# Hub motor wheel for an indoor delivery robot

**Who and why**
- The buyer builds delivery robots for hotels and hospitals and has this wheel made under contract. Two wheels drive each robot.
- Robots dock to the millimetre, so play in the drive is unwelcome. Staff must be able to push a dead robot by hand.
- The robot's driver holds it at standstill. It need not be held with the power off.

**Performance**
- 24 V, 200 W, 300 rpm; 6 N m rated, 12 N m peak
- 4.5-inch (114.3 mm) tyre that never needs air
- 150 kg on one wheel, with 300 N sideways at the floor in turns
- A pair drives a 150 kg robot up a 5% ramp
- 10,000 h of straight running at full load and speed, tyre wear excepted

**Environment**
- Air from -10 to 50 °C, at full rating
- Washed down with the robot: IP65

**Must fit**
- Fork: two steel plates up to 4 mm thick, 88 mm apart inside, with open slots 10 mm wide; M12 x 1.25 axle ends and nuts
- Separate driver on the robot: three phases, 5 V for sensors, three commutation signals 120 electrical degrees apart, A and B position signals of at least 1,000 lines a turn, and a winding temperature input
- Driver leads: three 3.5 mm bullets and two signal plugs at 2 mm pitch (2 x 3 and 2 x 2 poles)

**Limits**
- Mass: 2.7 kg at most
- Volume: 10,000 wheels a year
- Works cost: 48 US dollars at most, tooling apart

**Maker**
- A mid-size motor firm with its own machining, winding and assembly. Nearby suppliers do plastics, forgings, sheet metal, powder metal, castings, springs, rubber, extrusions, circuit boards and plating.

**Design reasoning**

**What the floor and the ramp ask**

At 300 rpm a 114.3 mm tyre runs at 1.8 m/s. A 150 kg robot on a 5% ramp, with 2% rolling resistance, needs 150 x 9.81 x 0.07 = 103 N, or 2.9 N m from each of two wheels. The rated 6 N m therefore leaves room for sills and starts.

The hard structural case is 1,470 N on one wheel, with 300 N sideways at the floor. The fork holds both ends of the axle, so the axle stands still and the wheel turns round it. All wiring can then stay on the fixed side.

**Gears or a bigger air gap**

A small motor with a planetary gear inside the wheel would need less copper. But half a degree of backlash is 0.5 mm at the tyre, and staff would have to back-drive the gears. I go direct, with the rotor outside.

Torque grows with the square of the gap radius, so nothing may waste radius. A separate rim round the magnet ring would cost about 3.5 mm. That takes the gap radius from 36.1 to 32.6 mm and the torque down to 82%. So one steel ring, 92 mm outside, is both back iron and rim, and the rubber is vulcanised straight onto it. The price is that a worn tyre means a new rotor.

The stator is 72.2 mm across and 37 mm long, with a 0.4 mm gap. At 6 N m the mean shear in the gap is 6 / (2π x 0.0361² x 0.037) = 20 kPa, which is high for a sealed motor without a fan. Heat will set the limit.

**Winding against 24 V**

I take 18 slots and 20 poles, which cog in 180 fine steps a turn. Eighteen slots with 12 poles would cog in 36 coarse ones. Each tooth carries 18 turns of three 0.63 mm wires. A phase has 108 turns of about 0.1 m in 0.94 mm² of copper, so about 0.19 ohm cold and 0.28 ohm hot.

I estimate 0.645 N m/A, so 6 N m takes about 9.3 A. The phase then needs 9.5 V peak for back-EMF (188 W / 3 / 9.3 A x 1.41) and 3.7 V for resistance. Inductance brings that to about 13.6 V, and 24 V gives 24/√3 = 13.9 V. More turns would save current but miss 300 rpm. The margin is thin, and a sagging battery will cost speed at full torque.

Copper loses 3 x 9.3² x 0.28 = 73 W. The field alternates at only 50 Hz, where half a kilogram of 4 W/kg sheet loses 2 to 3 W. Thinner sheet would buy almost nothing, so cost decides for 0.5 mm.

**Getting a cable past a bearing**

The cable enters through one axle end: a 6.8 mm bore under the bearing, opening in a window at the stator's end. The fork needs a shoulder beyond the M12 thread, so a 12 mm journal is out. A 15 mm journal gives the shoulder and leaves 4.1 mm of wall round the bore. The thinnest place is 1.6 mm, at the flats for the 10 mm slots.

With the side force, a fork plate pushes with 735 + 186 = 921 N. Its middle is 15.5 mm from the bearing's middle, which makes 14.3 N m. The hollow journal has a section modulus of 317 mm³, so it sees 45 MPa. The nut's clamp adds more at the thread: 7.5 kN on about 49 mm² is 150 MPa. Hardened and tempered 42CrMo4 yields at about 750 MPa, so it bears both, even if the bearing's sharp shoulder triples the 45 MPa. The slot leaves little shoulder to clamp on, so I limit the nuts to 25 N m.

Each 6002 bearing carries 735 N in straight running. With a rating of 5.6 kN that is (5600/735)³ = 440 million turns, or 24,000 h. In a turn the worse one carries 735 + 300 x 57.15/61 = 1,016 N, besides 300 N along the axle. Its static rating is about 2.8 kN.

A wave washer would take up end play cheaply, but 300 N sideways would overcome it and shift the rotor. A gauged shim of 0.4 to 0.9 mm leaves at most 0.1 mm of play instead.

**Knowing the angle with an axle in the way**

The axle runs right through, so no sensor can sit on the centre line. A complete hollow-shaft encoder would eat a large share of the 48 dollars. I glue a 32-pole-pair magnet ring into one cover and read it off-axis with a Hall array on a small board. At 40 lines a pair that gives 1,280 lines. The 0.5 mm gap is set with gauged spacers.

Three Hall latches sit in widened slots at -60, 0 and 60 degrees for commutation. Their legs bend over the edge of a curved board above the coil heads. A glass-bead thermistor lies between two phases.

**Pieces at ten thousand a year**

- *Covers.* 20,000 a year justify a die. One casting serves both sides; its fits and its bright outer faces are then machined. It needs draft and an even wall near 2.5 mm.
- *Core.* 740,000 sheets a year call for a progressive die that also interlocks them into packs.
- *Carrier.* An aluminium extrusion joins core and axle, with wire ducts already in its section.
- *Mass.* Zinc covers (25 cm³ each) would add 0.19 kg, and a steel carrier 0.07 kg. Together they would bring 2.4 kg to 2.66 kg, too near the 2.7 kg limit for a mass that is still an estimate, so both stay aluminium.
- *End insulators.* Moulded in glass-filled PPS, which stands the winding's heat; one shape fits both ends.
- *Ring and axle.* Turned, since their fits hold the air gap.

Bearings, lip seals, O-rings, magnets, screws, slot liners and plugs are bought.

**Closing it up**

The pack goes on the carrier, then insulators, liners and coils. The wired axle is pressed in up to its collar. Phase cores are spliced and laid on the coil heads, and the two boards follow. The tyre is cured on the ring before the magnets go in, because curing heat would weaken them. The first cover is screwed on, and the stator is lowered in on a guided press against the magnets' pull. Then come the shim and the second cover.

Every plug is under 10 mm across its corners and the tails are staggered, so nut, seal and bearing pass over them. A bearing can be changed without cutting the cable.

**Against the brief**

- 24 V and 300 rpm at 6 N m: not yet shown. The 0.3 V a phase to spare rests on my estimate of torque per ampere and leaves out losses in the driver and leads; to be tested with the winding hot. If the speed falls short, the teeth must get fewer turns of thicker wire, at more current.
- 200 W: missed by 6%. 6 N m at 300 rpm is 188 W. 200 W would take 6.4 N m, for which neither voltage nor cooling has room, so before release I ask the buyer whether 188 W will do.
- 6 N m over the whole air range: missed. I estimate a winding near 140 °C in air of 25 °C. The encoder chip and capacitors bear only 125 °C, so the driver cuts back at 135 °C on the thermistor. It may allow 150 °C only at full speed in air up to 25 °C. At 50 °C about 5.0 N m remains at speed, and 4.5 N m at a stall. A heat run must confirm both settings. The ramp needs less, so before release I ask the buyer whether these torques will do. If not, the core must grow by at least a third (6 / 4.5), some 12 mm at about 40 g each, which brings 2.4 kg to 2.9 kg and overruns the 3 mm that the fork leaves, so the buyer would have to give up either the 6 N m or both the 2.7 kg and the 88 mm fork. The model still has the 37 mm core, not a longer one.
- 12 N m peak: about 20 A; to be tested.
- Ramp: met on torque, 2.9 N m a wheel, even when cut back. Holding still there takes 2.1 N m, within the 4.5 N m at a stall.
- 150 kg and 300 N sideways: met in axle and bearings; the covers' strength and the tyre's flattening are to be tested.
- 10,000 h: met for bearing fatigue, 24,000 h; the bearings' grease in the warm hub and the lip seals are to be tested.
- Tyre: met, 114.3 mm and solid.
- Fork: met in width. The bosses are 85 mm apart outside, 1.5 mm clear of each plate. The fit in the slots is open: the axle's flats are drawn 10 mm apart with only the general ±0.2 mm, so they may not enter. They need a tolerance that keeps them below the slot's least width, which I have yet to ask of the buyer.
- Driver signals and plugs: met, with 1,280 lines.
- Play and pushing by hand: no gears, so no backlash; drag is to be tested, also at -10 °C, where grease and seals are stiffest. There is no brake, so a dead robot rolls on a slope. The driver belongs to the robot, so the wheel's fitting instructions demand that it short the three phases through contacts that close when power fails, with a hand-held release for pushing. They bar a robot without these from ramps. The brief asks for a ramp but names no such contacts, so before release I ask the buyer whether the driver will have them. With the phases shorted the robot creeps down the ramp at about 0.24 m/s (2.1 N m x 3 x 0.28 ohm / 0.645² x 0.057 m); the jolt from full speed is to be tested.
- IP65: lip seals, O-rings and a sealed cable entry; to be tested.
- Mass: met by estimate, 2.4 kg; to be weighed.
- Volume: the tooling chosen suits it, but 180,000 coils a year must also be wound; the machine time for that is still to be worked out.
- Cost: not costed; a full parts and labour sum against the 48 dollars is due before release. The single cover die, the 0.5 mm sheet, the shared ring and rim, and the off-axis encoder serve it.

design.py (build123d, millimetres) builds the pieces and their assembly, and ends with product, the parts list, where each made piece names the folder of its shop programs. Its other words: bodies: what moves as one, the first standing still; joins: how the copies of a body hold; joints: a tree, each at 0 in the pose drawn; rolls: how it runs on the floor; cables: drawn only; order: each copy with the way it comes from, and how far; show: about six seconds of the product at work; stands: false if it is held, hung or bolted down; mounted: what a wall, door or bench holds; along: threaded on before the wire is fixed; part_of: the larger machine; in_place: wound, tied or threaded where it sits; carries: the load of its use; yearly: how many are made in a year; spec: the ratings, loads, sizes and flows of such a product; drives: what moves each axis; tools: tool points with their payload; tolerances: datums, sizes and fits that matter, by piece. Part 1 of 2:

FILE: design.py
"""4.5-inch brushless servo hub motor wheel: 24 V, 200 W, 6 N m, 300 rpm, 150 kg.

The axle and the wound stator stand still; ring, magnets, covers and tyre turn round them.
Pieces are built about the axle as z, mostly with z = 0 in the middle of the tyre. The cable leaves toward -z.
"""
import math

from build123d import *


# Tyre
TYRE_D, TYRE_W, TREAD_W, BEAD_W = 114.3, 47, 46, 45.4
SHOULDER_R, BEAD_GAP = 0.8, 0.3
BLOCKS, BLOCK_L, ROW_PITCH, TREAD_SLANT = 20, 15, 12.3, 9
GROOVE_W, GROOVE_DEPTH, BLOCK_CORNER, BLOCK_DRAFT = 2.8, 1, 1.2, 15
SEAM_W, SEAM_H = 0.5, 0.3
TYRE_R = TYRE_D / 2

# Rotor ring: back iron and rim in one
RING_OD, RING_ID, RING_L, RING_LEAD = 92, 77, 45, 0.7
MAGNET_BORE, MAGNET_PLAY = 78, 0.1  # a recess between the spigots' two lands, whose shoulders locate the magnets
BOND_GROOVES, BOND_W, BOND_DEPTH = (-13, 0, 13), 4, 0.8  # key the rubber to the rim
RING_THREAD, RING_TAP_DRILL, RING_DRILLED = 8, 2.5, 11
RING_END = RING_L / 2

# Magnets and air gap: the magnets stand edge to edge, and so space themselves
POLES, MAGNET_W, MAGNET_T, AIR_GAP, GLUE = 20, 11.4, 2.5, 0.4, 0.03

# Cover, outside; heights count from the middle of the tyre
FLANGE_D, FLANGE_T, FLANGE_CHAMFER = 93, 2.5, 0.5
SCREWS, SCREW_CIRCLE, SCREW_HOLE = 6, 83, 3.4
DOME_FOOT_R, DOME_KNEE, DOME_TOP = 37.6, (33, 35.2), (18.6, 36.2)
RIB_FOOT_R, RIB_KNEE, RIB_TOP_Z, RIB_W, RIB_DRAFT = 38.1, (33.6, 36), 37, 4, 2
FOOT_BAND = 0.5  # the turned band round the dome's foot
STEP_R, STEP_Z = 18.2, 37.5
BOSS_FOOT_R, BOSS_END_R, BOSS_END = 15.2, 12.2, 42.5
FLANGE_Z = RING_END + FLANGE_T

# Cover, inside
WALL, CAST_FILLET, LEAD = 2.5, 1.5, 0.4
SPIGOT_D, SPIGOT_END, SPIGOT_MOUTH_R, BOWL_FOOT, BOWL_KNEE_R = 76.97, 18.9, 36.6, (36.25, 23.5), 31.4
ORING_ID, ORING_CORD, ORING_Z, ORING_GROOVE_D, ORING_GROOVE_W = 75, 1, 20.6, 75.5, 1.4  # squeezes the cord by a quarter
HUB_ROOT_R, HUB_R, HUB_END, REGISTER_D = 19.7, 19.3, 25.5, 35.92
GUSSET_W, GUSSET_Z, GUSSET_R = 2, 29.5, 30
SEAT_D, RELIEF_D, RELIEF_DEPTH, THROAT_D = 31.98, 28, 0.5, 19  # 32 N7, since the outer ring turns under the load

# Bearing 6002-2RS/C3, lip seal TC 15x22x5, and the DIN 988 shim: 0.4 to 0.9 thick, gauged at assembly to leave 0.1 of end play at most
BEARING_ID, BEARING_OD, BEARING_W, BEARING_RACE_D, BEARING_SHIELD_D, BEARING_Z = 15, 32, 9, 20.4, 21, 26
BEARING_LAND_D, BEARING_RECESS = 28.2, 0.3
SEAL_OD, SEAL_W, SEAL_GRIP = 22, 5, 0.2
SHIM_OD, SHIM_ID, SHIM_T, END_PLAY = 21, 15.1, 0.5, 0.05
BEARING_MIDDLE, BEARING_FLOOR, SEAL_Z = BEARING_Z + BEARING_W / 2, BEARING_Z + BEARING_W, BOSS_END - SEAL_W

# Axle: M12 x 1.25 ends with flats for a 10 mm slot in steel fork plates up to 4 thick.
# At 25 N m a serrated flange nut pulls about 7.5 kN, which is 170 MPa on the 45 mm2 that the slot leaves of the shoulder.
PLAIN_END, CABLE_END, FORK_Z = 57.5, -64.5, 44
THREAD_D, FLATS, END_CHAMFER = 12, 10, 1
THREAD_PITCH, THREAD_RUNOUT = 1.25, 1.3
CENTRE_D, CENTRE_DEPTH = 2.5, 1.25
JOURNAL_D, COLLAR_D, PILOT_D = 14.99, 20, 17.9
KNURL_D, KNURL_END = 18.04, 15  # 0.01 to 0.05 tight before its straight knurl, whose crests stand 0.1 higher and cut into the carrier
BORE_D, BORE_END, WINDOW_W, WINDOW_L, WINDOW_Z = 6.8, -9, 6.4, 15, -16.5  # cable way
WINDOW_ANGLE = 280  # on the stator: between the phase splices and the Hall board
COLLAR_Z = -BEARING_Z + END_PLAY + SHIM_T

# Fasteners: flange nut, DIN 7980 spring washer, ISO 4762 and ISO 7045 screws
NUT_AF, NUT_H, NUT_FLANGE_D, NUT_RIM, NUT_CONE = 17, 9.5, 24, 1.5, 25
LOCK_ID, LOCK_OD, LOCK_T = 3.1, 5.6, 1
SCREW_D, SCREW_L, HEAD_D, HEAD_H, KEY_AF = 3, 10, 5.5, 3, 2.5
HEAD_KNURLS, HEAD_KNURL_H, HEAD_KNURL_DEPTH = 30, 2.2, 0.1
BOARD_SCREW_D, BOARD_SCREW_L, PAN_D, PAN_H = 2, 10, 4, 1.6

# Stator core: the die interlocks the sheets, and counts them to a pack of 37 +-0.25
SLOTS, LAMINATIONS, SHEET_T, STATOR_BORE = 18, 74, 0.5, 34
TOOTH_W, TIP_X, SLOT_ROOT, SLOT_OPENING, SLOT_CORNER = 4.8, 34.1, 20.3, 2.4, 0.5
KEY_W, KEY_H, PIN_ANGLES, PIN_R, PIN_HOLE = 3, 1, (-110, 110), 19.6, 1.6
INTERLOCKS, INTERLOCK_R, INTERLOCK_D, INTERLOCK_H = 6, 19.8, 1.4, 0.25
STATOR_R = MAGNET_BORE / 2 - MAGNET_T - AIR_GAP
STACK_L = LAMINATIONS * SHEET_T
STACK_END, SLOT_PITCH = STACK_L / 2, 360 / SLOTS
TEETH = [SLOT_PITCH * (k + 0.5) for k in range(SLOTS)]
RECESS_END = STACK_END + MAGNET_PLAY

# Phases: two opposite groups of three coils in series, each group's middle coil wound the other way round.
# Their teeth by angle, from the lead to the star point:
PHASES = {"U": (110, 90, 70, 290, 270, 250), "V": (170, 150, 130, 350, 330, 310), "W": (190, 210, 230, 10, 30, 50)}
COLOURS = {"U": "yellow", "V": "green", "W": "blue"}
# Each Hall latch sits in the slot between its phase's group and the next phase's, so that it switches with the voltage
# between these two: 120 electrical degrees apart, and timed alike for both ways of turning.
HALL_SLOTS, HALL_NOTCH = {"U": -60, "V": 0, "W": 60}, 4.3
HALL_ANGLES = tuple(HALL_SLOTS.values())

# Stator carrier: a length of a three-spoke extrusion; its hub begins at z = 0
CARRIER_D, CARRIER_BORE, CARRIER_END, STOP_D, STOP_T, POCKET_D = 33.94, 18, 19, 36.8, 1.5, 29.6
SPOKES, SPOKE_W, DUCT_RI, DUCT_RO, DUCT_CORNER, KEY_PLAY = (60, 180, 300), 6, 11.6, 14.6, 1.2, 0.15
MOUNT_R, CARRIER_THREAD, CARRIER_TAP_DRILL, CARRIER_DRILLED = 12.9, 6.5, 1.6, 9
PROFILE_D, PROFILE_BORE, POCKET_LEAD, CARRIER_ANGLE = 38, 16.8, 0.6, 180

# Insulation (class H) and winding: 18 turns of three 0.63 wires on each tooth, in layers of 19, 17, 12 and 6 wires
PLATE_T, PLATE_RI, PLATE_RO, POST_H, MOULD_DRAFT = 1, 18.6, 35.6, 3.5, 1
INNER_POST, OUTER_POST = (1.6, 4.6), (1.2, 6.8)  # thick, wide
LOW_POST_H = 1.8  # 0.9 under the encoder board on the highest pack
PIN_D, PIN_L, PEG_ANGLES, PEG_D, PEG_L = 1.5, 2, (-50, 50), 1.2, 1
PIT_D, PIT_DEPTH = 1.7, 0.3  # over the top sheet's interlocks
LINER_T, LINER_BEND = 0.2, 0.3
COIL_X, COIL_HEAD, COIL_CORNER, COIL_GAP = (20.6, 33.9), (1.4, 2.9), (1.3, 2.8), 0.1  # at root and tip
WOUND_L = STACK_L + 2 * PLATE_T
BOARD_Z = STACK_END + PLATE_T + POST_H

# The winding's ends lie on the coil heads in glass sleeving, each on a radius of its own: the leads and their splices
# on the cable side, the links between the groups and the star point on the other
WIRE_D, SLEEVED_D = 1.3, 1.9  # three wires together, bare and sleeved
LEAD_R, LINK_R, STAR_R = {"U": 23.5, "V": 27.2, "W": 30.9}, {"U": 22.2, "V": 24.3, "W": 26.4}, 30.4
SPLICE_D, SPLICE_L, SPLICE_MOUTH, SPLICE_WALL, SPLICE_ANGLE, STAR_ANGLE = 3.6, 13, 2, 0.25, 226, 0
# The thermistor's glass bead is bedded between the coil heads of two phases, so that one of them always carries current
BEAD_D, BEAD_L, BEAD_R, BEAD_Z, BEAD_TILT, BEAD_LEAD_D = 1.4, 4, 27, 21.36, 4, 0.5

# Hall board and sensors (flat TO-92 case); the legs are bent over the board's edge and soldered on top
BOARD_T, HALL_RI, HALL_RO, HALL_SPAN, TAB_X, TAB_W, PEG_HOLE = 1, 17.8, 34.8, 140, 10.7, 12, 1.4
SENSOR, SENSOR_R, LEG_R, LEG_W, LEG_PITCH, LEG_END_R, LEG_BEND = (1.5, 4, 3), 35.25, 34.75, 0.38, 1.27, 31.1, 1
LEG_NOTCH_R, LEG_NOTCH_D = 33.4, 14
PAD_RI, PAD_RO, PAD_SPAN, PAD_T = 20.8, 33, 136, 0.5
WIRE_HOLE, BEAD_HOLE, BEAD_PADS = 0.8, 0.6, [(PIN_R, -1), (PIN_R, 1)]  # the thermistor's joints stand outside the cover's hub
HALL_PADS = {"+5V": (12, 2), "TEMP": (12, 0), "GND": (12, -2), "U": (14, 2), "V": (14, 0), "W": (14, -2)}  # cores clipped to 1 above the board

# Encoder: 32 pole pairs of 4 mm, read by a Hall array. The spacers come in steps of 0.1, and are chosen by gauging the
# chip's top from the axle's bearing shoulder; with the cover's tolerances and the end play the gap is then 0.2 to 0.8.
TRACK_R, TRACK_ID, TRACK_OD, TRACK_T, CHIP_H, ENCODER_GAP = 20.4, 36, 45, 2.7, 1.1, 0.5
ENCODER_RI, ENCODER_RO, LOBE_R, LOBE_SPAN, MOUNT_HOLE = 9.6, 16.5, 28, 84, 2.2
SPACER_D, SPACER_L, ENCODER_PAD_ANGLES = 4, 3.5, (-38, -29, 29, 38)
ENCODER_Z = CARRIER_END + SPACER_L
REGISTER_Z = ENCODER_Z + BOARD_T + CHIP_H + ENCODER_GAP + TRACK_T

# Cable and its fittings: three cores of 1.5 mm2 and ten of 0.08 mm2, all in FEP for 200 C
CABLE_D = 6
CORE_D, SIGNAL_D, JACKET_END = 1.9, 0.6, -30
CORE_BEND_Z, CORE_SLOPE = -18.3, 0.23  # the phase cores climb from the window to the coil heads
FERRULE_OD, FERRULE_L, FERRULE_OUT = 6.74, 18, 10  # crimped on the jacket as its strain relief
CRIMPS, CRIMP_D, CRIMP_DEPTH = 12, 1, 0.12
SHRINK_OD, SHRINK_L, SHRINK_LAP, SHRINK_WALL = 6.8, 11, 3, 0.25
SLEEVE_OD, SLEEVE_L = 7, 12
TIE_W, TIE_T, TIE_Z, TIE_LOOP_R, TIE_LOOP_X, TIE_HEAD = 2.5, 0.9, -18, 8.5, 2.3, (3.2, 4.4, 4)
BOOT_OD, BOOT_ID, BOOT_L = 8.4, 7, 16
BEND_X, KNEE_Y, TAIL_Y = -102, -26, -40
# The plugs are under 10 across their corners and staggered, so that nut, seal and bearing pass over one after the other
BULLET_D, BULLET_L, BULLET_PIN, SIGNAL_PLUG, SIGNAL_PITCH, BUNDLE_D = 5.5, 16, 3.5, (8, 5), 2, 2
TAIL_LENGTHS, TAIL_PITCH = (24, 41, 58, 75, 86), 6

WHEEL_TURN, TREAD_TURN, AXLE_TURN, NUT_TURNS = 10.5, 17.3, 80, (44, 1)

FOOT = (Align.CENTER, Align.CENTER, Align.MIN)


def polar(r, angle, *z):
    return (r * math.cos(math.radians(angle)), r * math.sin(math.radians(angle)), *z)


def outline(points):
    """A face through (x, y) corners; a third number rounds that corner."""
    with BuildSketch() as face:
        Polygon(*[p[:2] for p in points], align=None)
        for x, y, radius in (p for p in points if len(p) == 3):
            fillet(face.vertices().sort_by_distance((x, y, 0))[0], radius)
    return face.sketch


def section(points):
    """A half section through (radius, z) corners, to be revolved about z."""
    return Plane.XZ * outline(points)


def sector(inner, outer, span):
    """A piece of a ring, centred on +x."""
    with BuildSketch() as face:
        with BuildLine():
            a = CenterArc((0, 0), inner, -span / 2, span)
            b = CenterArc((0, 0), outer, -span / 2, span)
            Line(a @ 0, b @ 0)
            Line(a @ 1, b @ 1)
        make_face()
    return face.sketch


def tube(outer, inner, length):
    with BuildPart() as part:
        with BuildSketch():
            Circle(outer / 2)
            Circle(inner / 2, mode=Mode.SUBTRACT)
        extrude(amount=length)
    return part.part


def drill_section(d, depth, angle=118):
    """A blind hole with its drill point, from z = 0 downward."""
    return [(0, 0), (d / 2, 0), (d / 2, -depth), (0, -depth - d / 2 / math.tan(math.radians(angle / 2)))]


def tapped_hole(d, thread, drill, drilled):
    with BuildPart() as hole:
        revolve(section(drill_section(drill, drilled)), Axis.Z)
        with Locations((0, 0, -thread)):
            Cylinder(d / 2, thread, align=FOOT)
    return hole.part


# ---------------------------------------------------------------- turning pieces

def rim_points():
    """The ring's outside from -z to +z, with the grooves that the rubber keys into."""
    r, floor = RING_OD / 2, RING_OD / 2 - BOND_DEPTH
    grooves = [p for z in BOND_GROOVES for p in ((r, z - BOND_W / 2), (floor, z - BOND_W / 2), (floor, z + BOND_W / 2), (r, z + BOND_W / 2))]
    return [(r, -RING_END), *grooves, (r, RING_END)]


def make_rotor_ring():
    bore = RING_ID / 2
    mouth = [(bore + RING_LEAD * 0.6, RING_END), (bore, RING_END - RING_LEAD)]  # leads the O-ring in
    inside = [*mouth, (bore, RECESS_END), (MAGNET_BORE / 2, RECESS_END)]
    hole = tapped_hole(SCREW_D, RING_THREAD, RING_TAP_DRILL, RING_DRILLED)
    with BuildPart() as ring:
        revolve(section(rim_points() + inside + [(r, -z) for r, z in inside[::-1]]), Axis.Z)
        for face in (Plane.XY, Plane.XY.rotated((180, 0, 0))):
            with Locations(face.offset(RING_END)), PolarLocations(SCREW_CIRCLE / 2, SCREWS):
                add(hole, mode=Mode.SUBTRACT)
    return ring.part


def tyre_section():
    """The tyre without its grooves: a flat crown, slightly bulged walls, and beads that stand round the covers' flanges."""
    bead = FLANGE_D / 2 + BEAD_GAP
    with BuildSketch() as face:
        with BuildLine():
            Polyline((bead, -BEAD_W / 2), (bead, -RING_END), *rim_points(), (bead, RING_END), (bead, BEAD_W / 2))
            for side in (1, -1):
                ThreePointArc((bead, side * BEAD_W / 2), ((bead + TYRE_R) / 2, side * TYRE_W / 2), (TYRE_R, side * TREAD_W / 2))
            Line((TYRE_R, -TREAD_W / 2), (TYRE_R, TREAD_W / 2))
        make_face()
        fillet(face.vertices().group_by(Axis.X)[-1], SHOULDER_R)
    return Plane.XZ * face.sketch


def tread_block(row):
    """A block of the row that lies so many row pitches from the middle; the outer rows run out over the shoulder."""
    lean = math.tan(math.radians(TREAD_SLANT))
    middle, half_w, half_l = row * ROW_PITCH, (ROW_PITCH - GROOVE_W) / 2, BLOCK_L / 2
    low, high = middle - half_w - GROOVE_W * (row < -1), middle + half_w + GROOVE_W * (row > 1)
    corners = [(end * half_l - (z - middle) * lean, z, BLOCK_CORNER) for end, z in ((-1, low), (1, low), (1, high), (-1, high))]
    with BuildPart() as block:
        extrude(Plane.YZ.offset(TYRE_R + 0.3) * outline(corners), amount=-2.4, taper=-BLOCK_DRAFT)
    return block.part.rotate(Axis.Z, -math.degrees(middle * lean / TYRE_R))


def tread_grooves():
    """The net of grooves between the blocks; the mould's seam runs round the middle one."""
    floor, top, edge, seam = TYRE_R - GROOVE_DEPTH, TYRE_R + 0.2, TYRE_W / 2 + 0.5, SEAM_W / 2
    blocks = [tread_block(row) for row in (-1.5, -0.5, 0.5, 1.5)]
    with BuildPart() as grooves:
        revolve(section([(floor, -edge), (top, -edge), (top, edge), (floor, edge), (floor, seam), (floor + SEAM_H, seam), (floor + SEAM_H, -seam), (floor, -seam)]), Axis.Z)
        with PolarLocations(0, BLOCKS):
            add(blocks, mode=Mode.SUBTRACT)
    return grooves.part


def make_tyre():
    grooves = tread_grooves()
    with BuildPart() as tyre:
        revolve(tyre_section(), Axis.Z)
        add(grooves, mode=Mode.SUBTRACT)
    return tyre.part


def make_magnet():
    with BuildPart() as magnet:
        with BuildSketch():
            Circle(MAGNET_BORE / 2 - GLUE)
            Circle(MAGNET_BORE / 2 - MAGNET_T, mode=Mode.SUBTRACT)
            Rectangle(MAGNET_BORE, MAGNET_W, align=(Align.MIN, Align.CENTER), mode=Mode.INTERSECT)
        extrude(amount=STACK_END, both=True)
    return magnet.part


def along(a, b, z):
    """The point at height z on the line through a and b."""
    return a[0] + (b[0] - a[0]) * (z - a[1]) / (b[1] - a[1]), z


def bright_points():
    """What the lathe leaves bright outside: boss, step, the ribs' tops and the flange."""
    flange = FLANGE_D / 2
    return [(BOSS_END_R, BOSS_END), (BOSS_FOOT_R, STEP_Z), (STEP_R, STEP_Z), (STEP_R, RIB_TOP_Z), RIB_KNEE, (RIB_FOOT_R, FLANGE_Z),
            (flange - FLANGE_CHAMFER, FLANGE_Z), (flange, FLANGE_Z - FLANGE_CHAMFER)]


def bowl_points():
    """The cover's cast skin inside, from the spigot's mouth to the bearing hub."""
    return [(SPIGOT_MOUTH_R, SPIGOT_END), (*BOWL_FOOT, 4), (BOWL_KNEE_R, DOME_KNEE[1] - WALL, CAST_FILLET),
            (HUB_ROOT_R, DOME_TOP[1] - WALL, CAST_FILLET), (HUB_R, REGISTER_Z)]


def blades(foot, top):
    """Six drafted walls midway between the screws; foot and top are (half width, z)."""
    with BuildPart() as blade:
        extrude(Plane.YZ.offset(SEAL_OD / 2) * outline([(-foot[0], foot[1]), foot, top, (-top[0], top[1])]), amount=FLANGE_D / 2)
    with BuildPart() as walls:
        with PolarLocations(0, SCREWS, start_angle=180 / SCREWS):
            add(blade.part)
    return walls.part


def dome_panels():
    """The six cast panels that lie sunk between the ribs."""
    lean, low, top, out = math.tan(math.radians(RIB_DRAFT)), FLANGE_Z + FOOT_BAND, STEP_Z + 1.5, RIB_FOOT_R + 2
    ribs = blades(*[(RIB_W / 2 + (RIB_TOP_Z - z) * lean, z) for z in (RING_END, BOSS_END)])
    with BuildPart() as panels:
        revolve(section([(STEP_R + 0.15, top), (*DOME_TOP, 0.5), (*DOME_KNEE, 0.6), (*along((DOME_FOOT_R, FLANGE_Z), DOME_KNEE, low), 0.5), (out, low), (out, top)]), Axis.Z)
        add(ribs, mode=Mode.SUBTRACT)
    return panels.part


def hub_gussets():
    """Under the ribs: they brace the bearing hub against the dome."""
    ceiling = DOME_KNEE[1] - WALL / 2
    walls = blades((GUSSET_W * 0.45, GUSSET_Z - 1), (GUSSET_W * 0.75, ceiling + 1))
    with BuildPart() as gussets:
        revolve(section([(HUB_R - 1, GUSSET_Z), (HUB_ROOT_R + 1, GUSSET_Z), (GUSSET_R, ceiling - 0.5), (GUSSET_R, ceiling), (HUB_R - 1, ceiling)]), Axis.Z)
        add(walls, mode=Mode.INTERSECT)
    return gussets.part


def make_cover():
    flange, spigot, groove = FLANGE_D / 2, SPIGOT_D / 2, ORING_GROOVE_D / 2
    register, seat, seal = REGISTER_D / 2, SEAT_D / 2, SEAL_OD / 2
    low, high = ORING_Z - ORING_GROOVE_W / 2, ORING_Z + ORING_GROOVE_W / 2
    profile = [
        (seal, BOSS_END - LEAD), (seal + LEAD * 0.6, BOSS_END), *bright_points(), (flange, RING_END),
        # spigot with its O-ring groove
        (spigot, RING_END), (spigot, high), (groove, high), (groove, low), (spigot, low), (spigot, SPIGOT_END + LEAD), (spigot - LEAD, SPIGOT_END),
        *bowl_points(),
        # register of the encoder ring, bearing seat, relief for the inner ring, seal seat
        (register, REGISTER_Z), (register, HUB_END + LEAD), (register - LEAD, HUB_END), (seat + LEAD, HUB_END), (seat, HUB_END + LEAD),
        (seat, BEARING_FLOOR), (RELIEF_D / 2, BEARING_FLOOR), (RELIEF_D / 2, BEARING_FLOOR + RELIEF_DEPTH),
        (THROAT_D / 2, BEARING_FLOOR + RELIEF_DEPTH), (THROAT_D / 2, SEAL_Z), (seal, SEAL_Z)]
    panels, gussets = dome_panels(), hub_gussets()
    with BuildPart() as cover:
        revolve(section(profile), Axis.Z)
        add(panels, mode=Mode.SUBTRACT)
        add(gussets)
        with Locations((0, 0, FLANGE_Z)), PolarLocations(SCREW_CIRCLE / 2, SCREWS):
            Hole(SCREW_HOLE / 2, FLANGE_T + 0.1)
    return cover.part


def make_encoder_ring():
    return tube(TRACK_OD, TRACK_ID, TRACK_T)


def make_o_ring():
    with BuildPart() as ring:
        Torus((ORING_ID + ORING_CORD) / 2, ORING_CORD / 2)
    return ring.part


def make_lip_seal():
    """The closed face looks outward (+z), the main lip inward."""
    shaft, case = BEARING_ID / 2, (SEAL_OD + SEAL_GRIP) / 2
    with BuildPart() as seal:
        revolve(section([(case - 0.3, 0), (case, 0.5), (case, SEAL_W - 0.3), (case - 0.3, SEAL_W), (shaft - 0.05, SEAL_W), (shaft - 0.05, SEAL_W - 0.4), (shaft + 0.6, SEAL_W - 1.2),
                         (shaft - 0.2, 1.4), (shaft + 0.4, 0.6), (shaft + 1.4, 0.6), (shaft + 1.4, SEAL_W - 1.3), (case - 1.1, SEAL_W - 1.3), (case - 1.1, 0)]), Axis.Z)
    return seal.part


def make_bearing_outer():
    with BuildPart() as ring:
        add(tube(BEARING_OD, BEARING_SHIELD_D, BEARING_W))
        chamfer(ring.edges().filter_by(GeomType.CIRCLE).group_by(SortBy.RADIUS)[-1], 0.3)
        with Locations((0, 0, 0), (0, 0, BEARING_W - BEARING_RECESS)):
            Cylinder(BEARING_LAND_D / 2, BEARING_RECESS, align=FOOT, mode=Mode.SUBTRACT)
    return ring.part


def make_cover_screw():
    with BuildPart() as screw:
        r, head = SCREW_D / 2, HEAD_D / 2
        revolve(section([(0, -SCREW_L), (r - 0.35, -SCREW_L), (r, 0.35 - SCREW_L), (r, 0), (head, 0), (head, HEAD_H - 0.3), (head - 0.25, HEAD_H), (0, HEAD_H)]), Axis.Z)
        with BuildSketch(Plane.XY.offset(HEAD_H)):
            RegularPolygon(KEY_AF / 2, 6, major_radius=False)
        extrude(amount=-1.65, mode=Mode.SUBTRACT)
        with BuildSketch(), PolarLocations(head, HEAD_KNURLS):
            RegularPolygon(HEAD_KNURL_DEPTH, 4)
        extrude(amount=HEAD_KNURL_H, mode=Mode.SUBTRACT)
    return screw.part


def make_spring_washer():
    with BuildPart() as washer:
        add(tube(LOCK_OD, LOCK_ID, LOCK_T))
        Box(LOCK_OD, 0.3, 3 * LOCK_T, align=(Align.MAX, Align.CENTER, Align.CENTER), mode=Mode.SUBTRACT)
    return washer.part


# ---------------------------------------------------------------- standing pieces

def axle_points():
    """The axle's outside from the cable end to the plain end."""
    thread, journal, collar, pilot = THREAD_D / 2, JOURNAL_D / 2, COLLAR_D / 2, PILOT_D / 2
    return [(thread - END_CHAMFER, CABLE_END), (thread, CABLE_END + END_CHAMFER), (thread, -FORK_Z), (journal - 0.3, -FORK_Z), (journal, -FORK_Z + 0.8),
            (journal, COLLAR_Z), (collar - 0.2, COLLAR_Z), (collar, COLLAR_Z + 0.2), (collar, 0), (KNURL_D / 2, 0), (KNURL_D / 2, KNURL_END), (pilot, KNURL_END + 0.5),
            (pilot, BEARING_Z - 0.3), (pilot - 0.3, BEARING_Z), (journal, BEARING_Z), (journal, FORK_Z - 0.8), (journal - 0.3, FORK_Z), (thread, FORK_Z),
            (thread, PLAIN_END - END_CHAMFER), (thread - END_CHAMFER, PLAIN_END)]


def make_axle():
    with BuildPart() as axle:
        revolve(section([(0, CABLE_END), *axle_points(), (CENTRE_D / 2, PLAIN_END), (0, PLAIN_END - CENTRE_DEPTH)]), Axis.Z)
        # cable bore, and the window through which the cores come out beside the stator
        revolve(section([(r, CABLE_END - z) for r, z in drill_section(BORE_D, BORE_END - CABLE_END, 140)]), Axis.Z, mode=Mode.SUBTRACT)
        revolve(section([(0, CABLE_END), (BORE_D / 2 + 0.3, CABLE_END), (0, CABLE_END + BORE_D / 2 + 0.3)]), Axis.Z, mode=Mode.SUBTRACT)
        with BuildSketch(Plane.YZ), Locations((0, WINDOW_Z)):
            SlotOverall(WINDOW_L, WINDOW_W, rotation=90)
        extrude(amount=COLLAR_D, mode=Mode.SUBTRACT)
        # flats: they carry the motor's torque into the fork
        for face in (Plane.XY, Plane.XY.rotated((180, 0, 0))):
            with BuildSketch(face.offset(FORK_Z)), GridLocations(FLATS + THREAD_D, 0, 2, 1):
                Rectangle(THREAD_D, THREAD_D)
            extrude(amount=-CABLE_END, mode=Mode.SUBTRACT)
    return axle.part


def carrier_profile():
    """The extrusion: hub, three spokes with wire ducts between them, rim and keyway."""
    with BuildSketch() as ducts:
        Circle(DUCT_RO)
        Circle(DUCT_RI, mode=Mode.SUBTRACT)
        with Locations(*[Rot(0, 0, a) for a in SPOKES]):
            Rectangle(PROFILE_D, SPOKE_W, align=(Align.MIN, Align.CENTER), mode=Mode.SUBTRACT)
        fillet(ducts.vertices(), DUCT_CORNER)
    with BuildSketch() as profile:
        Circle(PROFILE_D / 2)
        Circle(PROFILE_BORE / 2, mode=Mode.SUBTRACT)
        add(ducts.sketch, mode=Mode.SUBTRACT)
        with Locations((KEY_H + KEY_PLAY - (STATOR_BORE + PROFILE_D) / 2, 0)):
            RectangleRounded(PROFILE_D, KEY_W + KEY_PLAY, 0.4, mode=Mode.SUBTRACT)
    return profile.sketch


def make_carrier():
    back, seat, bore, pocket = -STACK_END - STOP_T, CARRIER_D / 2, CARRIER_BORE / 2, POCKET_D / 2
    hole = tapped_hole(BOARD_SCREW_D, CARRIER_THREAD, CARRIER_TAP_DRILL, CARRIER_DRILLED)
    with BuildPart() as carrier:
        extrude(carrier_profile(), amount=STACK_L, both=True)
        turned = [(STOP_D / 2, back), (STOP_D / 2, -STACK_END), (seat, -STACK_END), (seat, CARRIER_END - LEAD), (seat - LEAD, CARRIER_END),
                  (bore, CARRIER_END), (bore, LEAD), (bore + LEAD, 0), (pocket, 0), (pocket, back + POCKET_LEAD), (pocket + POCKET_LEAD, back)]
        revolve(section(turned), Axis.Z, mode=Mode.INTERSECT)
        with Locations(*[polar(MOUNT_R, a, CARRIER_END) for a in SPOKES]):
            add(hole, mode=Mode.SUBTRACT)
    return carrier.part


def flank(x):
    """The point of a tooth's flank at x along the tooth, as (along, across) the slot beside it."""
    a = math.radians(SLOT_PITCH / 2)
    return x * math.cos(a) + TOOTH_W / 2 * math.sin(a), x * math.sin(a) - TOOTH_W / 2 * math.cos(a)


def slot_points(angle):
    """The slot at that angle between two parallel teeth, drawn along +x; a Hall sensor's slot opens wider."""
    a = math.radians(SLOT_PITCH / 2)
    mouth = (HALL_NOTCH if angle % 360 in [h % 360 for h in HALL_ANGLES] else SLOT_OPENING) / 2
    root = SLOT_ROOT * math.tan(a) - TOOTH_W / 2 / math.cos(a)
    side = [(SLOT_ROOT, root, SLOT_CORNER), (*flank(TIP_X), SLOT_CORNER / 2), (TIP_X / math.cos(a) - mouth * math.tan(a), mouth), (STATOR_R + 0.4, mouth)]
    return [(x, -y, *r) for x, y, *r in side] + side[::-1]


def slot_faces():
    return [outline(slot_points(SLOT_PITCH * k)).rotate(Axis.Z, SLOT_PITCH * k) for k in range(SLOTS)]


def keyed_bore():
    """The core's bore, with the tab that keys it to the carrier."""
    with BuildSketch() as bore:
        Circle(STATOR_BORE / 2)
        with Locations(Rot(0, 0, CARRIER_ANGLE) * Pos(-STATOR_BORE / 2, 0)):
            RectangleRounded(2 * KEY_H, KEY_W, 0.4, mode=Mode.SUBTRACT)
    return bore.sketch


def interlock_places():
    return [polar(INTERLOCK_R, 360 / INTERLOCKS * (k + 0.5)) for k in range(INTERLOCKS)]


def make_lamination():
    """Its half-sheared pegs are pressed into the pits of the next sheet."""
    slots = slot_faces()
    with BuildPart() as lamination:
        with BuildSketch():
            Circle(STATOR_R)
            add(keyed_bore(), mode=Mode.SUBTRACT)
            add(slots, mode=Mode.SUBTRACT)
            with Locations(*[polar(PIN_R, a) for a in PIN_ANGLES]):
                Circle(PIN_HOLE / 2, mode=Mode.SUBTRACT)
        extrude(amount=SHEET_T)
        with Locations(*interlock_places()):
            Cylinder(INTERLOCK_D / 2, SHEET_T + INTERLOCK_H, align=FOOT)
            Cylinder(INTERLOCK_D / 2, INTERLOCK_H, align=FOOT, mode=Mode.SUBTRACT)
    return lamination.part


def make_insulator():
    """Lies on the stack's end at z = 0; its posts keep the coil heads on the teeth, and the tall ones carry the Hall board."""
    slots, low = slot_faces(), [a for a in TEETH if a not in [peg % 360 for peg in PEG_ANGLES]]
    with BuildPart() as insulator:
        with BuildSketch():
            Circle(PLATE_RO)
            Circle(PLATE_RI, mode=Mode.SUBTRACT)
            add(slots, mode=Mode.SUBTRACT)
        extrude(amount=PLATE_T)
        for size, r, angles, height in ((OUTER_POST, TIP_X + OUTER_POST[0] / 2, TEETH, POST_H), (INNER_POST, PIN_R, PEG_ANGLES, POST_H), (INNER_POST, PIN_R, low, LOW_POST_H)):
            with BuildSketch(Plane.XY.offset(PLATE_T)), Locations(*[Rot(0, 0, a) * Pos(r, 0) for a in angles]):
                Rectangle(*size)
            extrude(amount=height, taper=MOULD_DRAFT)
        with Locations(*[polar(PIN_R, a, PLATE_T + POST_H) for a in PEG_ANGLES]):
            Cylinder(PEG_D / 2, PEG_L, align=FOOT)
        with Locations(*[polar(PIN_R, a, -PIN_L) for a in PIN_ANGLES]):
            Cylinder(PIN_D / 2, PIN_L, align=FOOT)
        chamfer(insulator.faces().group_by(Axis.Z)[0].edges(), 0.3)
        with Locations(*interlock_places()):
            Cylinder(PIT_D / 2, PIT_DEPTH, align=FOOT, mode=Mode.SUBTRACT)
    return insulator.part


def make_slot_liner():
    """Its creased lips lie under the teeth's tips as far as the slot's opening, so that no turn leans on bare iron."""
    a = math.radians(SLOT_PITCH / 2)
    lip, corner, (_, root, _) = slot_points(SLOT_PITCH)[-3:]
    crease = flank(TIP_X - LINER_T)
    outer = [(SLOT_ROOT, root, LINER_BEND + LINER_T), corner, lip]
    inner = [(lip[0] - LINER_T / math.cos(a), lip[1]), (crease[0] + LINER_T * math.sin(a), crease[1] - LINER_T * math.cos(a)),
             (SLOT_ROOT + LINER_T, root + LINER_T * math.tan(a) - LINER_T / math.cos(a), LINER_BEND)]
    with BuildPart() as liner:
        extrude(outline(outer + inner + [(x, -y, *r) for x, y, *r in (outer + inner)[::-1]]), amount=WOUND_L / 2, both=True)
    return liner.part


def make_coil():
    """The turns on one tooth (along +x): they fill half of the slot on each side."""
    with BuildPart() as coil:
        for x, head, corner in zip(COIL_X, COIL_HEAD, COIL_CORNER):
            with BuildSketch(Plane.YZ.offset(x)):
                RectangleRounded(2 * (x * math.tan(math.radians(SLOT_PITCH / 2)) - COIL_GAP), WOUND_L + 2 * head, corner)
        loft(ruled=True)
        Box(RING_ID, TOOTH_W + 2 * LINER_T, WOUND_L, mode=Mode.SUBTRACT)
    return coil.part


def head_z(x):
    """The top of a coil's head, at x along its tooth."""
    return WOUND_L / 2 + along((COIL_HEAD[0], COIL_X[0]), (COIL_HEAD[1], COIL_X[1]), x)[0]


def make_thermistor():
    """A glass bead along x; its leads leave toward -x."""
    with BuildPart() as bead:
        Cylinder(BEAD_D / 2, BEAD_L, rotation=(0, 90, 0))
        fillet(bead.edges().filter_by(GeomType.CIRCLE), BEAD_D / 4)
    return bead.part


def make_hall_sensor():
    """The case hangs below z = 0, the stack's end, with its branded face to the magnets: supply is the leg at +y, output the leg at -y."""
    top, inner, outer = BOARD_Z - STACK_END + BOARD_T, LEG_R - LEG_W / 2, LEG_R + LEG_W / 2
    leg = section([(inner, 0), (outer, 0), (outer, top + LEG_W, LEG_BEND + LEG_W), (LEG_END_R, top + LEG_W), (LEG_END_R, top), (inner, top, LEG_BEND)])
    with BuildPart() as sensor:
        with Locations((SENSOR_R, 0, -SENSOR[2])):
            Box(*SENSOR, align=FOOT)
        chamfer(sensor.edges().filter_by(Axis.Z).group_by(Axis.X)[-1], 0.5)
        for k in (-1, 0, 1):
            extrude(Pos(0, k * LEG_PITCH) * leg, amount=LEG_W / 2, both=True)
    return sensor.part


def hall_board_outline():
    with BuildSketch() as board:
        add(sector(HALL_RI, HALL_RO, HALL_SPAN))
        with Locations((TAB_X, 0)):
            Rectangle(PIN_R - TAB_X, TAB_W, align=(Align.MIN, Align.CENTER))
        fillet(board.vertices(), 1)
        with Locations(*[polar(LEG_NOTCH_R + LEG_NOTCH_D / 2, a) for a in HALL_ANGLES]):
            Circle(LEG_NOTCH_D / 2, mode=Mode.SUBTRACT)
    return board.sketch


def make_hall_board():
    with BuildPart() as board:
        with BuildSketch():
            add(hall_board_outline())
            with Locations(*[polar(PIN_R, a) for a in PEG_ANGLES]):
                Circle(PEG_HOLE / 2, mode=Mode.SUBTRACT)
            with Locations(*HALL_PADS.values()):
                Circle(WIRE_HOLE / 2, mode=Mode.SUBTRACT)
            with Locations(*BEAD_PADS):
                Circle(BEAD_HOLE / 2, mode=Mode.SUBTRACT)
        extrude(amount=BOARD_T)
    return board.part


def make_board_pad():
    with BuildPart() as pad:
        with BuildSketch() as face:
            add(sector(PAD_RI, PAD_RO, PAD_SPAN))
            fillet(face.vertices(), 1.5)
        extrude(amount=PAD_T)
    return pad.part


def encoder_board_outline():
    with BuildSketch() as board:
        Circle(ENCODER_RO)
        add(sector(MOUNT_R, LOBE_R, LOBE_SPAN))
        fillet([v for v in board.vertices() if abs(v.Y) > 1], 1.5)
        Circle(ENCODER_RI, mode=Mode.SUBTRACT)
    return board.sketch


def make_encoder_board():
    with BuildPart() as board:
        with BuildSketch():
            add(encoder_board_outline())
            with Locations(*[polar(MOUNT_R, a) for a in SPOKES]):
                Circle(MOUNT_HOLE / 2, mode=Mode.SUBTRACT)
            with Locations(*[polar(MOUNT_R, a) for a in ENCODER_PAD_ANGLES]):
                Circle(WIRE_HOLE / 2, mode=Mode.SUBTRACT)
        extrude(amount=BOARD_T)
    return board.part


def make_spacer():
    return tube(SPACER_D, MOUNT_HOLE, SPACER_L)


def make_board_screw():
    with BuildPart() as screw:
        r, head = BOARD_SCREW_D / 2, PAN_D / 2
        revolve(section([(0, -BOARD_SCREW_L), (r - 0.25, -BOARD_SCREW_L), (r, 0.25 - BOARD_SCREW_L), (r, 0), (head, 0), (head, 0.7), (1.2, PAN_H), (0, PAN_H)]), Axis.Z)
        with BuildSketch(Plane.XY.offset(PAN_H)):
            Rectangle(2, 0.5)
            Rectangle(0.5, 2)
        extrude(amount=-0.9, mode=Mode.SUBTRACT)
    return screw.part


def make_bearing_inner():
    return tube(BEARING_RACE_D, BEARING_ID, BEARING_W)


def make_shim():
    return tube(SHIM_OD, SHIM_ID, SHIM_T)


def make_axle_nut():
    face, corner, bore, flange = NUT_AF / 2 - 0.3, NUT_AF * 0.6, THREAD_D / 2, NUT_FLANGE_D / 2
    drop, cone = (corner - face) * math.tan(math.radians(30)), (flange - face) * math.tan(math.radians(NUT_CONE))
    with BuildPart() as nut:
        with BuildSketch():
            RegularPolygon(NUT_AF / 2, 6, major_radius=False)
        extrude(amount=NUT_H)
        revolve(section([(bore, THREAD_RUNOUT), (bore + 0.5, 0), (corner, 0), (corner, NUT_H - drop), (face, NUT_H), (bore + 0.5, NUT_H), (bore, NUT_H - 0.5)]), Axis.Z, mode=Mode.INTERSECT)
        revolve(section([(face, 0), (flange, 0, 0.4), (flange, NUT_RIM, 0.5), (face, NUT_RIM + cone)]), Axis.Z)
    return nut.part


def make_splice():
    """A butt crimp in its soft glass sleeve, along y; a wire enters at each end."""
    with BuildPart() as splice:
        Cylinder(SPLICE_D / 2, SPLICE_L, rotation=(90, 0, 0))
        with GridLocations(0, SPLICE_L - SPLICE_MOUTH, 1, 2):
            Cylinder(SPLICE_D / 2 - SPLICE_WALL, SPLICE_MOUTH, rotation=(90, 0, 0), mode=Mode.SUBTRACT)
    return splice.part


def make_cable_tie():
    """Round the axle's collar and the Hall board's cores that lie on it."""
    def loop(grow):
        big, small = COLLAR_D / 2 + grow, TIE_LOOP_R + grow
        touch = math.degrees(math.acos((big - small) / TIE_LOOP_X))
        with BuildSketch() as face:
            with BuildLine():
                a = CenterArc((0, 0), big, touch, 360 - 2 * touch)
                b = CenterArc((TIE_LOOP_X, 0), small, -touch, 2 * touch)
                Line(a @ 1, b @ 0)
                Line(b @ 1, a @ 0)
            make_face()
        return face.sketch

    with BuildPart() as tie:
        extrude(loop(TIE_T), amount=TIE_W)
        with Locations(Rot(0, 0, 120) * Pos((COLLAR_D + TIE_HEAD[0]) / 2, 0, TIE_W / 2)):
            Box(*TIE_HEAD)
        extrude(loop(0), amount=TIE_HEAD[2], both=True, mode=Mode.SUBTRACT)
    return tie.part


def make_cable_sleeve():
    return tube(SLEEVE_OD, CABLE_D, SLEEVE_L)


def make_ferrule():
    with BuildPart() as ferrule:
        add(tube(FERRULE_OD, CABLE_D, FERRULE_L))
        with BuildSketch(Plane.XY.offset(SHRINK_LAP)), PolarLocations((FERRULE_OD + CRIMP_D) / 2 - CRIMP_DEPTH, CRIMPS):
            Circle(CRIMP_D / 2)
        extrude(amount=FERRULE_OUT - SHRINK_LAP, mode=Mode.SUBTRACT)
    return ferrule.part


def make_shrink_sleeve():
    """Seals the ferrule to the jacket: it laps over the ferrule's end, which lies at z = 0."""
    cable, ferrule, end = CABLE_D / 2, FERRULE_OD / 2, SHRINK_LAP - SHRINK_L
    with BuildPart() as sleeve:
        revolve(section([(cable, end), (SHRINK_OD / 2, end), (SHRINK_OD / 2, -2), (ferrule + SHRINK_WALL, 0), (ferrule + SHRINK_WALL, SHRINK_LAP),
                         (ferrule, SHRINK_LAP), (ferrule, 0), (cable, 0)]), Axis.Z)
    return sleeve.part


def make_breakout_boot():
    """Shrunk on the jacket's end (z = 0); the cores leave at its wide end."""
    neck, wide = CABLE_D / 2, BOOT_ID / 2
    with BuildPart() as boot:
        revolve(section([(neck, 0), (SHRINK_OD / 2, 0), (SHRINK_OD / 2, BOOT_L * 0.3), (BOOT_OD / 2, BOOT_L * 0.55), (BOOT_OD / 2, BOOT_L),
                         (wide, BOOT_L), (wide, BOOT_L * 0.55), (neck, BOOT_L * 0.3)]), Axis.Z)
    return boot.part


def make_phase_plug():
    """A bullet socket in its insulating sleeve, lying on z = 0; the wire enters at y = 0."""
    with BuildPart() as plug:
        with BuildSketch(Plane.XZ), Locations((0, BULLET_D / 2)):
            Circle(BULLET_D / 2)
        extrude(amount=BULLET_L)
        chamfer(plug.edges().sort_by(Axis.Y)[-1], 1.2)
        with BuildSketch(Plane.XZ.offset(BULLET_L)), Locations((0, BULLET_D / 2)):
            Circle(BULLET_PIN / 2)
        extrude(amount=-BULLET_L / 2, mode=Mode.SUBTRACT)
    return plug.part


def signal_plug(columns):
    """Two rows of poles, keyed by a rib; the wires enter at y = 0."""
    length, height = SIGNAL_PLUG
    with BuildPart() as plug:
        Box((columns + 1) * SIGNAL_PITCH, length, height, align=(Align.CENTER, Align.MAX, Align.MIN))
        with Locations((0, -length / 2, height)):
            Box(2, length - 2, 0.8, align=FOOT)
        with BuildSketch(Plane.XZ.offset(length)), Locations((0, height / 2)), GridLocations(SIGNAL_PITCH, SIGNAL_PITCH, columns, 2):
            Rectangle(0.9, 0.9)
        extrude(amount=-4, mode=Mode.SUBTRACT)
    return plug.part


def make_hall_plug():
    return signal_plug(3)


def make_encoder_plug():
    return signal_plug(2)


# ---------------------------------------------------------------- places

def splice_z(r):
    """The axis of a splice that lies on the coil heads at that radius."""
    return head_z(math.hypot(r, SPLICE_L / 2)) + SPLICE_D / 2

AXIS = Pos(0, 0, TYRE_R) * Location(Plane.YZ)
AXLE, WHEEL = AXIS * Rot(0, 0, AXLE_TURN), AXIS * Rot(0, 0, WHEEL_TURN)
STATOR = AXLE * Rot(0, 0, -WINDOW_ANGLE)
CARRIER = STATOR * Rot(0, 0, CARRIER_ANGLE)
CABLE_SIDE = Rot(180, 0, 0)
SIDES = (Location(), CABLE_SIDE)
SCREW_PLACES = [WHEEL * side * Rot(0, 0, 360 / SCREWS * k) * Pos(SCREW_CIRCLE / 2, 0, FLANGE_Z) for side in SIDES for k in range(SCREWS)]
SPLICE_PLACES = {phase: Rot(0, 0, SPLICE_ANGLE) * Pos(r, 0, -splice_z(r)) for phase, r in LEAD_R.items()}
STAR_PLACE = Rot(0, 0, STAR_ANGLE) * Pos(STAR_R, 0, splice_z(STAR_R))
BEAD_PLACE = CABLE_SIDE * Pos(BEAD_R, 0, BEAD_Z) * Rot(0, -BEAD_TILT, 0)
FERRULE_Z = CABLE_END - FERRULE_OUT
TAIL = Pos(BEND_X, TAIL_Y, 0)
PLUG_SPOTS = [((k - 2) * TAIL_PITCH, -BOOT_L - length) for k, length in enumerate(TAIL_LENGTHS)]

if __name__ == "__main__":
    magnet, cover, lamination, insulator, liner, coil = make_magnet(), make_cover(), make_lamination(), make_insulator(), make_slot_liner(), make_coil()
    outer_ring, inner_ring, seal, o_ring = make_bearing_outer(), make_bearing_inner(), make_lip_seal(), make_o_ring()
    screw, spring_washer, nut, phase_plug = make_cover_screw(), make_spring_washer(), make_axle_nut(), make_phase_plug()
    sensor, spacer, board_screw, splice = make_hall_sensor(), make_spacer(), make_board_screw(), make_splice()
    assembly = Compound(children=[
        AXLE * make_axle(),  # Axle-1
        CARRIER * make_carrier(),  # Stator carrier-1
        *[STATOR * Pos(0, 0, k * SHEET_T - STACK_END) * lamination for k in range(LAMINATIONS)],  # Lamination
        *[STATOR * side * Pos(0, 0, STACK_END) * insulator for side in SIDES],  # End insulator
        *[STATOR * Rot(0, 0, k * SLOT_PITCH) * liner for k in range(SLOTS)],  # Slot liner
        *[STATOR * Rot(0, 0, a) * coil for a in TEETH],  # Stator coil
        *[STATOR * place * splice for place in (*SPLICE_PLACES.values(), STAR_PLACE)],  # Splice
        STATOR * BEAD_PLACE * make_thermistor(),  # Thermistor-1
        STATOR * Pos(0, 0, TIE_Z) * make_cable_tie(),  # Cable tie-1
        *[STATOR * Rot(0, 0, a) * CABLE_SIDE * Pos(0, 0, STACK_END) * sensor for a in HALL_ANGLES],  # Hall sensor
        STATOR * CABLE_SIDE * Pos(0, 0, BOARD_Z - PAD_T) * make_board_pad(),  # Insulating pad-1
        STATOR * CABLE_SIDE * Pos(0, 0, BOARD_Z) * make_hall_board(),  # Hall board-1
        *[CARRIER * Pos(polar(MOUNT_R, a, CARRIER_END)) * spacer for a in SPOKES],  # Spacer
        CARRIER * Pos(0, 0, ENCODER_Z) * make_encoder_board(),  # Encoder board-1
        *[CARRIER * Pos(polar(MOUNT_R, a, ENCODER_Z + BOARD_T)) * board_screw for a in SPOKES],  # Board screw, thread lock
        AXLE * Pos(0, 0, COLLAR_Z - SHIM_T) * make_shim(),  # Shim-1
        *[AXLE * side * Pos(0, 0, BEARING_Z) * inner_ring for side in SIDES],  # Bearing inner ring
        *[AXLE * side * Pos(0, 0, FORK_Z) * Rot(0, 0, a) * nut for side, a in zip(SIDES, NUT_TURNS)],  # Axle nut
        AXLE * Pos(0, 0, FERRULE_Z + FERRULE_L) * make_cable_sleeve(),  # Cable sleeve-1
        AXLE * Pos(0, 0, FERRULE_Z) * make_ferrule(),  # Ferrule-1
        AXLE * Pos(0, 0, FERRULE_Z) * make_shrink_sleeve(),  # Shrink sleeve-1
        TAIL * Location((0, 0, BOOT_OD / 2), (90, 0, 0)) * make_breakout_boot(),  # Breakout boot-1
        *[TAIL * Pos(spot) * phase_plug for spot in PLUG_SPOTS[:3]],  # Phase plug
        TAIL * Pos(PLUG_SPOTS[3]) * make_encoder_plug(),  # Encoder plug-1
        TAIL * Pos(PLUG_SPOTS[4]) * make_hall_plug(),  # Hall plug-1
        WHEEL * make_rotor_ring(),  # Rotor ring-1
        AXIS * Rot(0, 0, TREAD_TURN) * make_tyre(),  # Tyre-1
        *[WHEEL * Rot(0, 0, 360 / POLES * k) * magnet for k in range(0, POLES, 2)],  # North magnet
        *[WHEEL * Rot(0, 0, 360 / POLES * k) * magnet for k in range(1, POLES, 2)],  # South magnet
        *[WHEEL * side * cover for side in SIDES],  # Cover
        *[WHEEL * side * Pos(0, 0, BEARING_Z) * outer_ring for side in SIDES],  # Bearing outer ring
        *[WHEEL * side * Pos(0, 0, SEAL_Z) * seal for side in SIDES],  # Lip seal
        *[WHEEL * side * Pos(0, 0, ORING_Z) * o_ring for side in SIDES],  # O-ring
        WHEEL * Pos(0, 0, REGISTER_Z - TRACK_T) * make_encoder_ring(),  # Encoder ring-1
        *[place * spring_washer for place in SCREW_PLACES],  # Spring washer
        *[place * Pos(0, 0, LOCK_T) * screw for place in SCREW_PLACES],  # Cover screw
    ])


# ---------------------------------------------------------------- wiring

def wire(d, finish, corners, place=STATOR):
    """A wire from corner to corner, bent at a little over three diameters."""
    path = FilletPolyline(*corners, radius=3.2 * d) if len(corners) > 2 else Line(*corners)
    path = Wire(path.moved(place).edges())
    ends = sorted({0, 1, *(round(path.param_at_point(p), 5) for e in path.edges() for p in (e @ 0, e @ 0.5, e @ 1))})
    if (path @ 0 - (place * Pos(corners[0])).position).length > 0.01:
        return {"d": d, "finish": finish, "through": [["stator", tuple(path @ t), tuple(-(path % t))] for t in ends[::-1]]}
    return {"d": d, "finish": finish, "through": [["stator", tuple(path @ t), tuple(path % t)] for t in ends]}


def seen(place, x=0, y=0, z=0):
    return tuple((place * Pos(x, y, z)).position)


def sweep_round(r, start, end, z0, z1, step=18):
    """Corners along an arc or helix about the axle."""
    steps = max(1, round(abs(end - start) / step))
    return [polar(r, start + (end - start) * k / steps, z0 + (z1 - z0) * k / steps) for k in range(steps + 1)]


def over_heads(r, tooth, end, side):
    """A sleeved wire comes off the coil on that tooth, and runs round on the coil heads to the angle end."""
    way, top = math.copysign(1, end - tooth), head_z(r)
    lying = side * (top + SLEEVED_D / 2 + 0.05)
    return [polar(r, tooth - 6 * way, side * (top - 0.3)), *sweep_round(r, tooth + 5 * way, end, lying, lying)]


def into_splice(place, end, aside=0):
    """The last two corners of a wire that enters a splice at its end +1 or -1."""
    return [seen(place, aside * 1.5, end * (SPLICE_L / 2 + 2.5)), seen(place, aside, end * (SPLICE_L / 2 - SPLICE_MOUTH))]


def winding_wires():
    wires, sleeving = [], "#efe9dc plastic"
    for k, (phase, teeth) in enumerate(PHASES.items()):
        lead = over_heads(LEAD_R[phase], teeth[0], SPLICE_ANGLE - (44, 36, 31)[k], -1)
        wires.append(wire(SLEEVED_D, sleeving, (lead if k < 2 else lead[:2]) + into_splice(SPLICE_PLACES[phase], -1)))
        for a, b in (teeth[0:2], teeth[1:3], teeth[3:5], teeth[4:6]):
            wires.append(wire(WIRE_D, "copper", [polar(COIL_X[0] + 1, angle, WOUND_L / 2 + WIRE_D / 2) for angle in (a + (b - a) / 4, b - (b - a) / 4)]))
        # the link passes through 0 degrees, clear of the encoder board
        first, second = ((tooth + 180) % 360 - 180 for tooth in teeth[2:4])
        middle = (first + second) / 2
        wires.append(wire(SLEEVED_D, sleeving, over_heads(LINK_R[phase], first, middle, 1) + over_heads(LINK_R[phase], second, middle, 1)[-2::-1]))
        # U and V enter the star point's splice side by side, W from its other end
        last, aside = (teeth[5] + 180) % 360 - 180, (-1, 1, 0)[k] * SLEEVED_D / 2
        end = math.copysign(1, last - STAR_ANGLE)
        wires.append(wire(SLEEVED_D, sleeving, over_heads(STAR_R + aside * 1.1, last, STAR_ANGLE + end * 30, 1) + into_splice(STAR_PLACE, end, aside * 0.65)))
    return wires


def cable_cores():
    """From the jacket's end in the axle's bore, out of the window."""
    wires, window, lying = [], Rot(0, 0, WINDOW_ANGLE), COLLAR_D / 2 + SIGNAL_D * 0.65
    pitch, rim = SIGNAL_D * 1.1, WINDOW_W / 2 - 2 * SIGNAL_D
    for k, (phase, r) in enumerate(LEAD_R.items()):
        y, z = (k - 1) * CORE_D, -splice_z(r)
        out = [seen(window, 0.4, y, JACKET_END), seen(window, 0.4, y, CORE_BEND_Z), seen(window, r - 0.5, y, CORE_BEND_Z - CORE_SLOPE * r)]
        wires.append(wire(CORE_D, f"{COLOURS[phase]} plastic", out + [polar(r + 0.6, SPLICE_ANGLE + (24, 30, 32)[k], z)][:k] + into_splice(SPLICE_PLACES[phase], 1)))

    def leaving(k, side, z):
        """The k-th signal core on that side of the bore turns out of the window at z."""
        x, y = -1 - k % 2 * pitch, side * pitch * ((2.5 if side > 0 else 1.5) - k // 2)
        return [seen(window, x, y, JACKET_END), seen(window, x, y, z), seen(window, COLLAR_D / 2 + 4 * SIGNAL_D, side * rim, z)]

    # To the Hall board: they dip into the carrier's pocket, which is slack to solder them with the board lifted by 25 mm
    colours = {"+5V": "red", "TEMP": "white", "GND": "black", **COLOURS}
    for k, name in enumerate(("+5V", "U", "TEMP", "V", "GND", "W")):
        (x, y), z, laid = HALL_PADS[name], -15 + k * pitch, 360 + (k - 2.5) * 4
        path = [*leaving(k, 1, z), *sweep_round(lying + 0.3, WINDOW_ANGLE + 38, laid - 18, z, z, 14), polar(lying, laid, z), polar(lying, laid, TIE_Z - 1.3), (x, -y, 1.3 - BOARD_Z)]
        wires.append(wire(SIGNAL_D, f"{colours[name]} plastic", [*path, (x, -y, -BOARD_Z - BOARD_T)]))
    # To the encoder board (ground, A, B and 5 V): through the carrier's duct; their ends stand clear of it, and the board is lowered over them
    for k, (angle, colour) in enumerate(zip(ENCODER_PAD_ANGLES[::-1], ("black", "grey", "orange", "red"))):
        z, pad = -12 - k * pitch, CARRIER_ANGLE + angle
        path = [*leaving(3 - k, -1, z), *sweep_round(MOUNT_R, WINDOW_ANGLE - 40, pad, z, z)]
        wires.append(wire(SIGNAL_D, f"{colour} plastic", [*path, polar(MOUNT_R, pad, ENCODER_Z + BOARD_T)]))
    return wires


def wiring():
    wires, low = winding_wires() + cable_cores(), BOOT_OD / 2
    for x, y in BEAD_PADS:
        path = [seen(BEAD_PLACE, -BEAD_L / 2, y * BEAD_LEAD_D / 2), (x, -y, -BEAD_Z), (x, -y, -BOARD_Z - BOARD_T)]
        wires.append(wire(BEAD_LEAD_D, "white plastic", path))
    # The cable itself, and its tails to the driver's plugs; the signal cores run in two sleeves
    wires.append(wire(CABLE_D, "black rubber", [(JACKET_END, 0, TYRE_R), (BEND_X, 0, TYRE_R), (BEND_X, KNEE_Y, low), (BEND_X, TAIL_Y - BOOT_L / 2, low)], Location()))
    tails = [(CORE_D, colour, BULLET_D / 2) for colour in COLOURS.values()] + [(BUNDLE_D, "black", SIGNAL_PLUG[1] / 2)] * 2
    for (d, colour, height), (lane, end), angle in zip(tails, PLUG_SPOTS, (198, 126, 270, 54, 342)):
        x, z = polar(1.75, angle)
        wires.append(wire(d, f"{colour} plastic", [(x, -BOOT_L / 2, low + z), (x, -BOOT_L - 3, low + z), (lane, -BOOT_L - 19, height), (lane, end, height)], TAIL))
    return wires


# ---------------------------------------------------------------- product

def copies(name, count, first=1):
    return [f"{name}-{k}" for k in range(first, first + count)]


def put(names, way=None, travel=None):
    names = [names] if isinstance(names, str) else names
    return {"put": names, "from": [way, 0, 0], "travel": travel} if way else {"put": names}


def cover_steps(n, out):
    """Bearing, seal and O-ring go into the cover on the bench; out is the way that it faces."""
    return [put(f"Cover-{n}"), put([f"Bearing outer ring-{n}", f"Bearing inner ring-{n}"], -out, 20), put(f"Lip seal-{n}", out, 8), put(f"O-ring-{n}", -out, 5)]


def magnet_step(k):
    """Each goes down the ring a little inside its place, and outward into its glue between the shoulders."""
    y, z = polar(-3, WHEEL_TURN + 360 / POLES * k)
    return {"put": [f"{('North', 'South')[k % 2]} magnet-{k // 2 + 1}"], "path": [[0, y, z], [RING_L, 0, 0]]}


def under(angle):
    """The coil at that angle of the stator."""
    return COILS[int(angle % 360 // SLOT_PITCH)]


MAGNETS = copies("North magnet", POLES // 2) + copies("South magnet", POLES // 2)
STACK, COILS, LINERS = copies("Lamination", LAMINATIONS), copies("Stator coil", SLOTS), copies("Slot liner", SLOTS)
MAGNET = {"material": "NdFeB", "finish": "nickel", "grams": 7.8}
SPIGOT_LAND = RING_END - RING_LEAD - 0.25

product = {
    "name": "4.5-inch brushless servo hub motor wheel",
    "yearly": 10000,
    "part_of": "indoor delivery robot",
    "stands": False,
    "mounted": ["Axle-1"],
    "pieces": {
        "Tyre": {"folder": "tyre", "material": "rubber NR", "finish": "black rubber"},
        "Rotor ring": {"folder": "rotor_ring", "material": "mild steel S235", "finish": "steel"},  # phosphated dark grey
        "Cover": {"folder": "cover", "material": "aluminium A380", "finish": "aluminium"},
        "Axle": {"folder": "axle", "material": "alloy steel 42CrMo4", "finish": "blackened steel", "threads": [
            {"male": True, "d": THREAD_D, "pitch": THREAD_PITCH, "from": [0, 0, side * (FORK_Z + THREAD_RUNOUT)], "to": [0, 0, end]} for side, end in ((1, PLAIN_END), (-1, CABLE_END))]},
        "Stator carrier": {"folder": "stator_carrier", "material": "aluminium 6061-T6", "finish": "aluminium"},
        "Lamination": {"folder": "lamination", "material": "electrical steel M400-50A", "finish": "steel"},
        "End insulator": {"folder": "end_insulator", "material": "PPS-GF40", "finish": "#c9b184 plastic"},
        "Insulating pad": {"folder": "insulating_pad", "material": "silicone", "finish": "white plastic"},
        "Hall board": {"folder": "hall_board", "material": "FR4", "finish": "green plastic"},
        "Encoder board": {"folder": "encoder_board", "material": "FR4", "finish": "green plastic"},
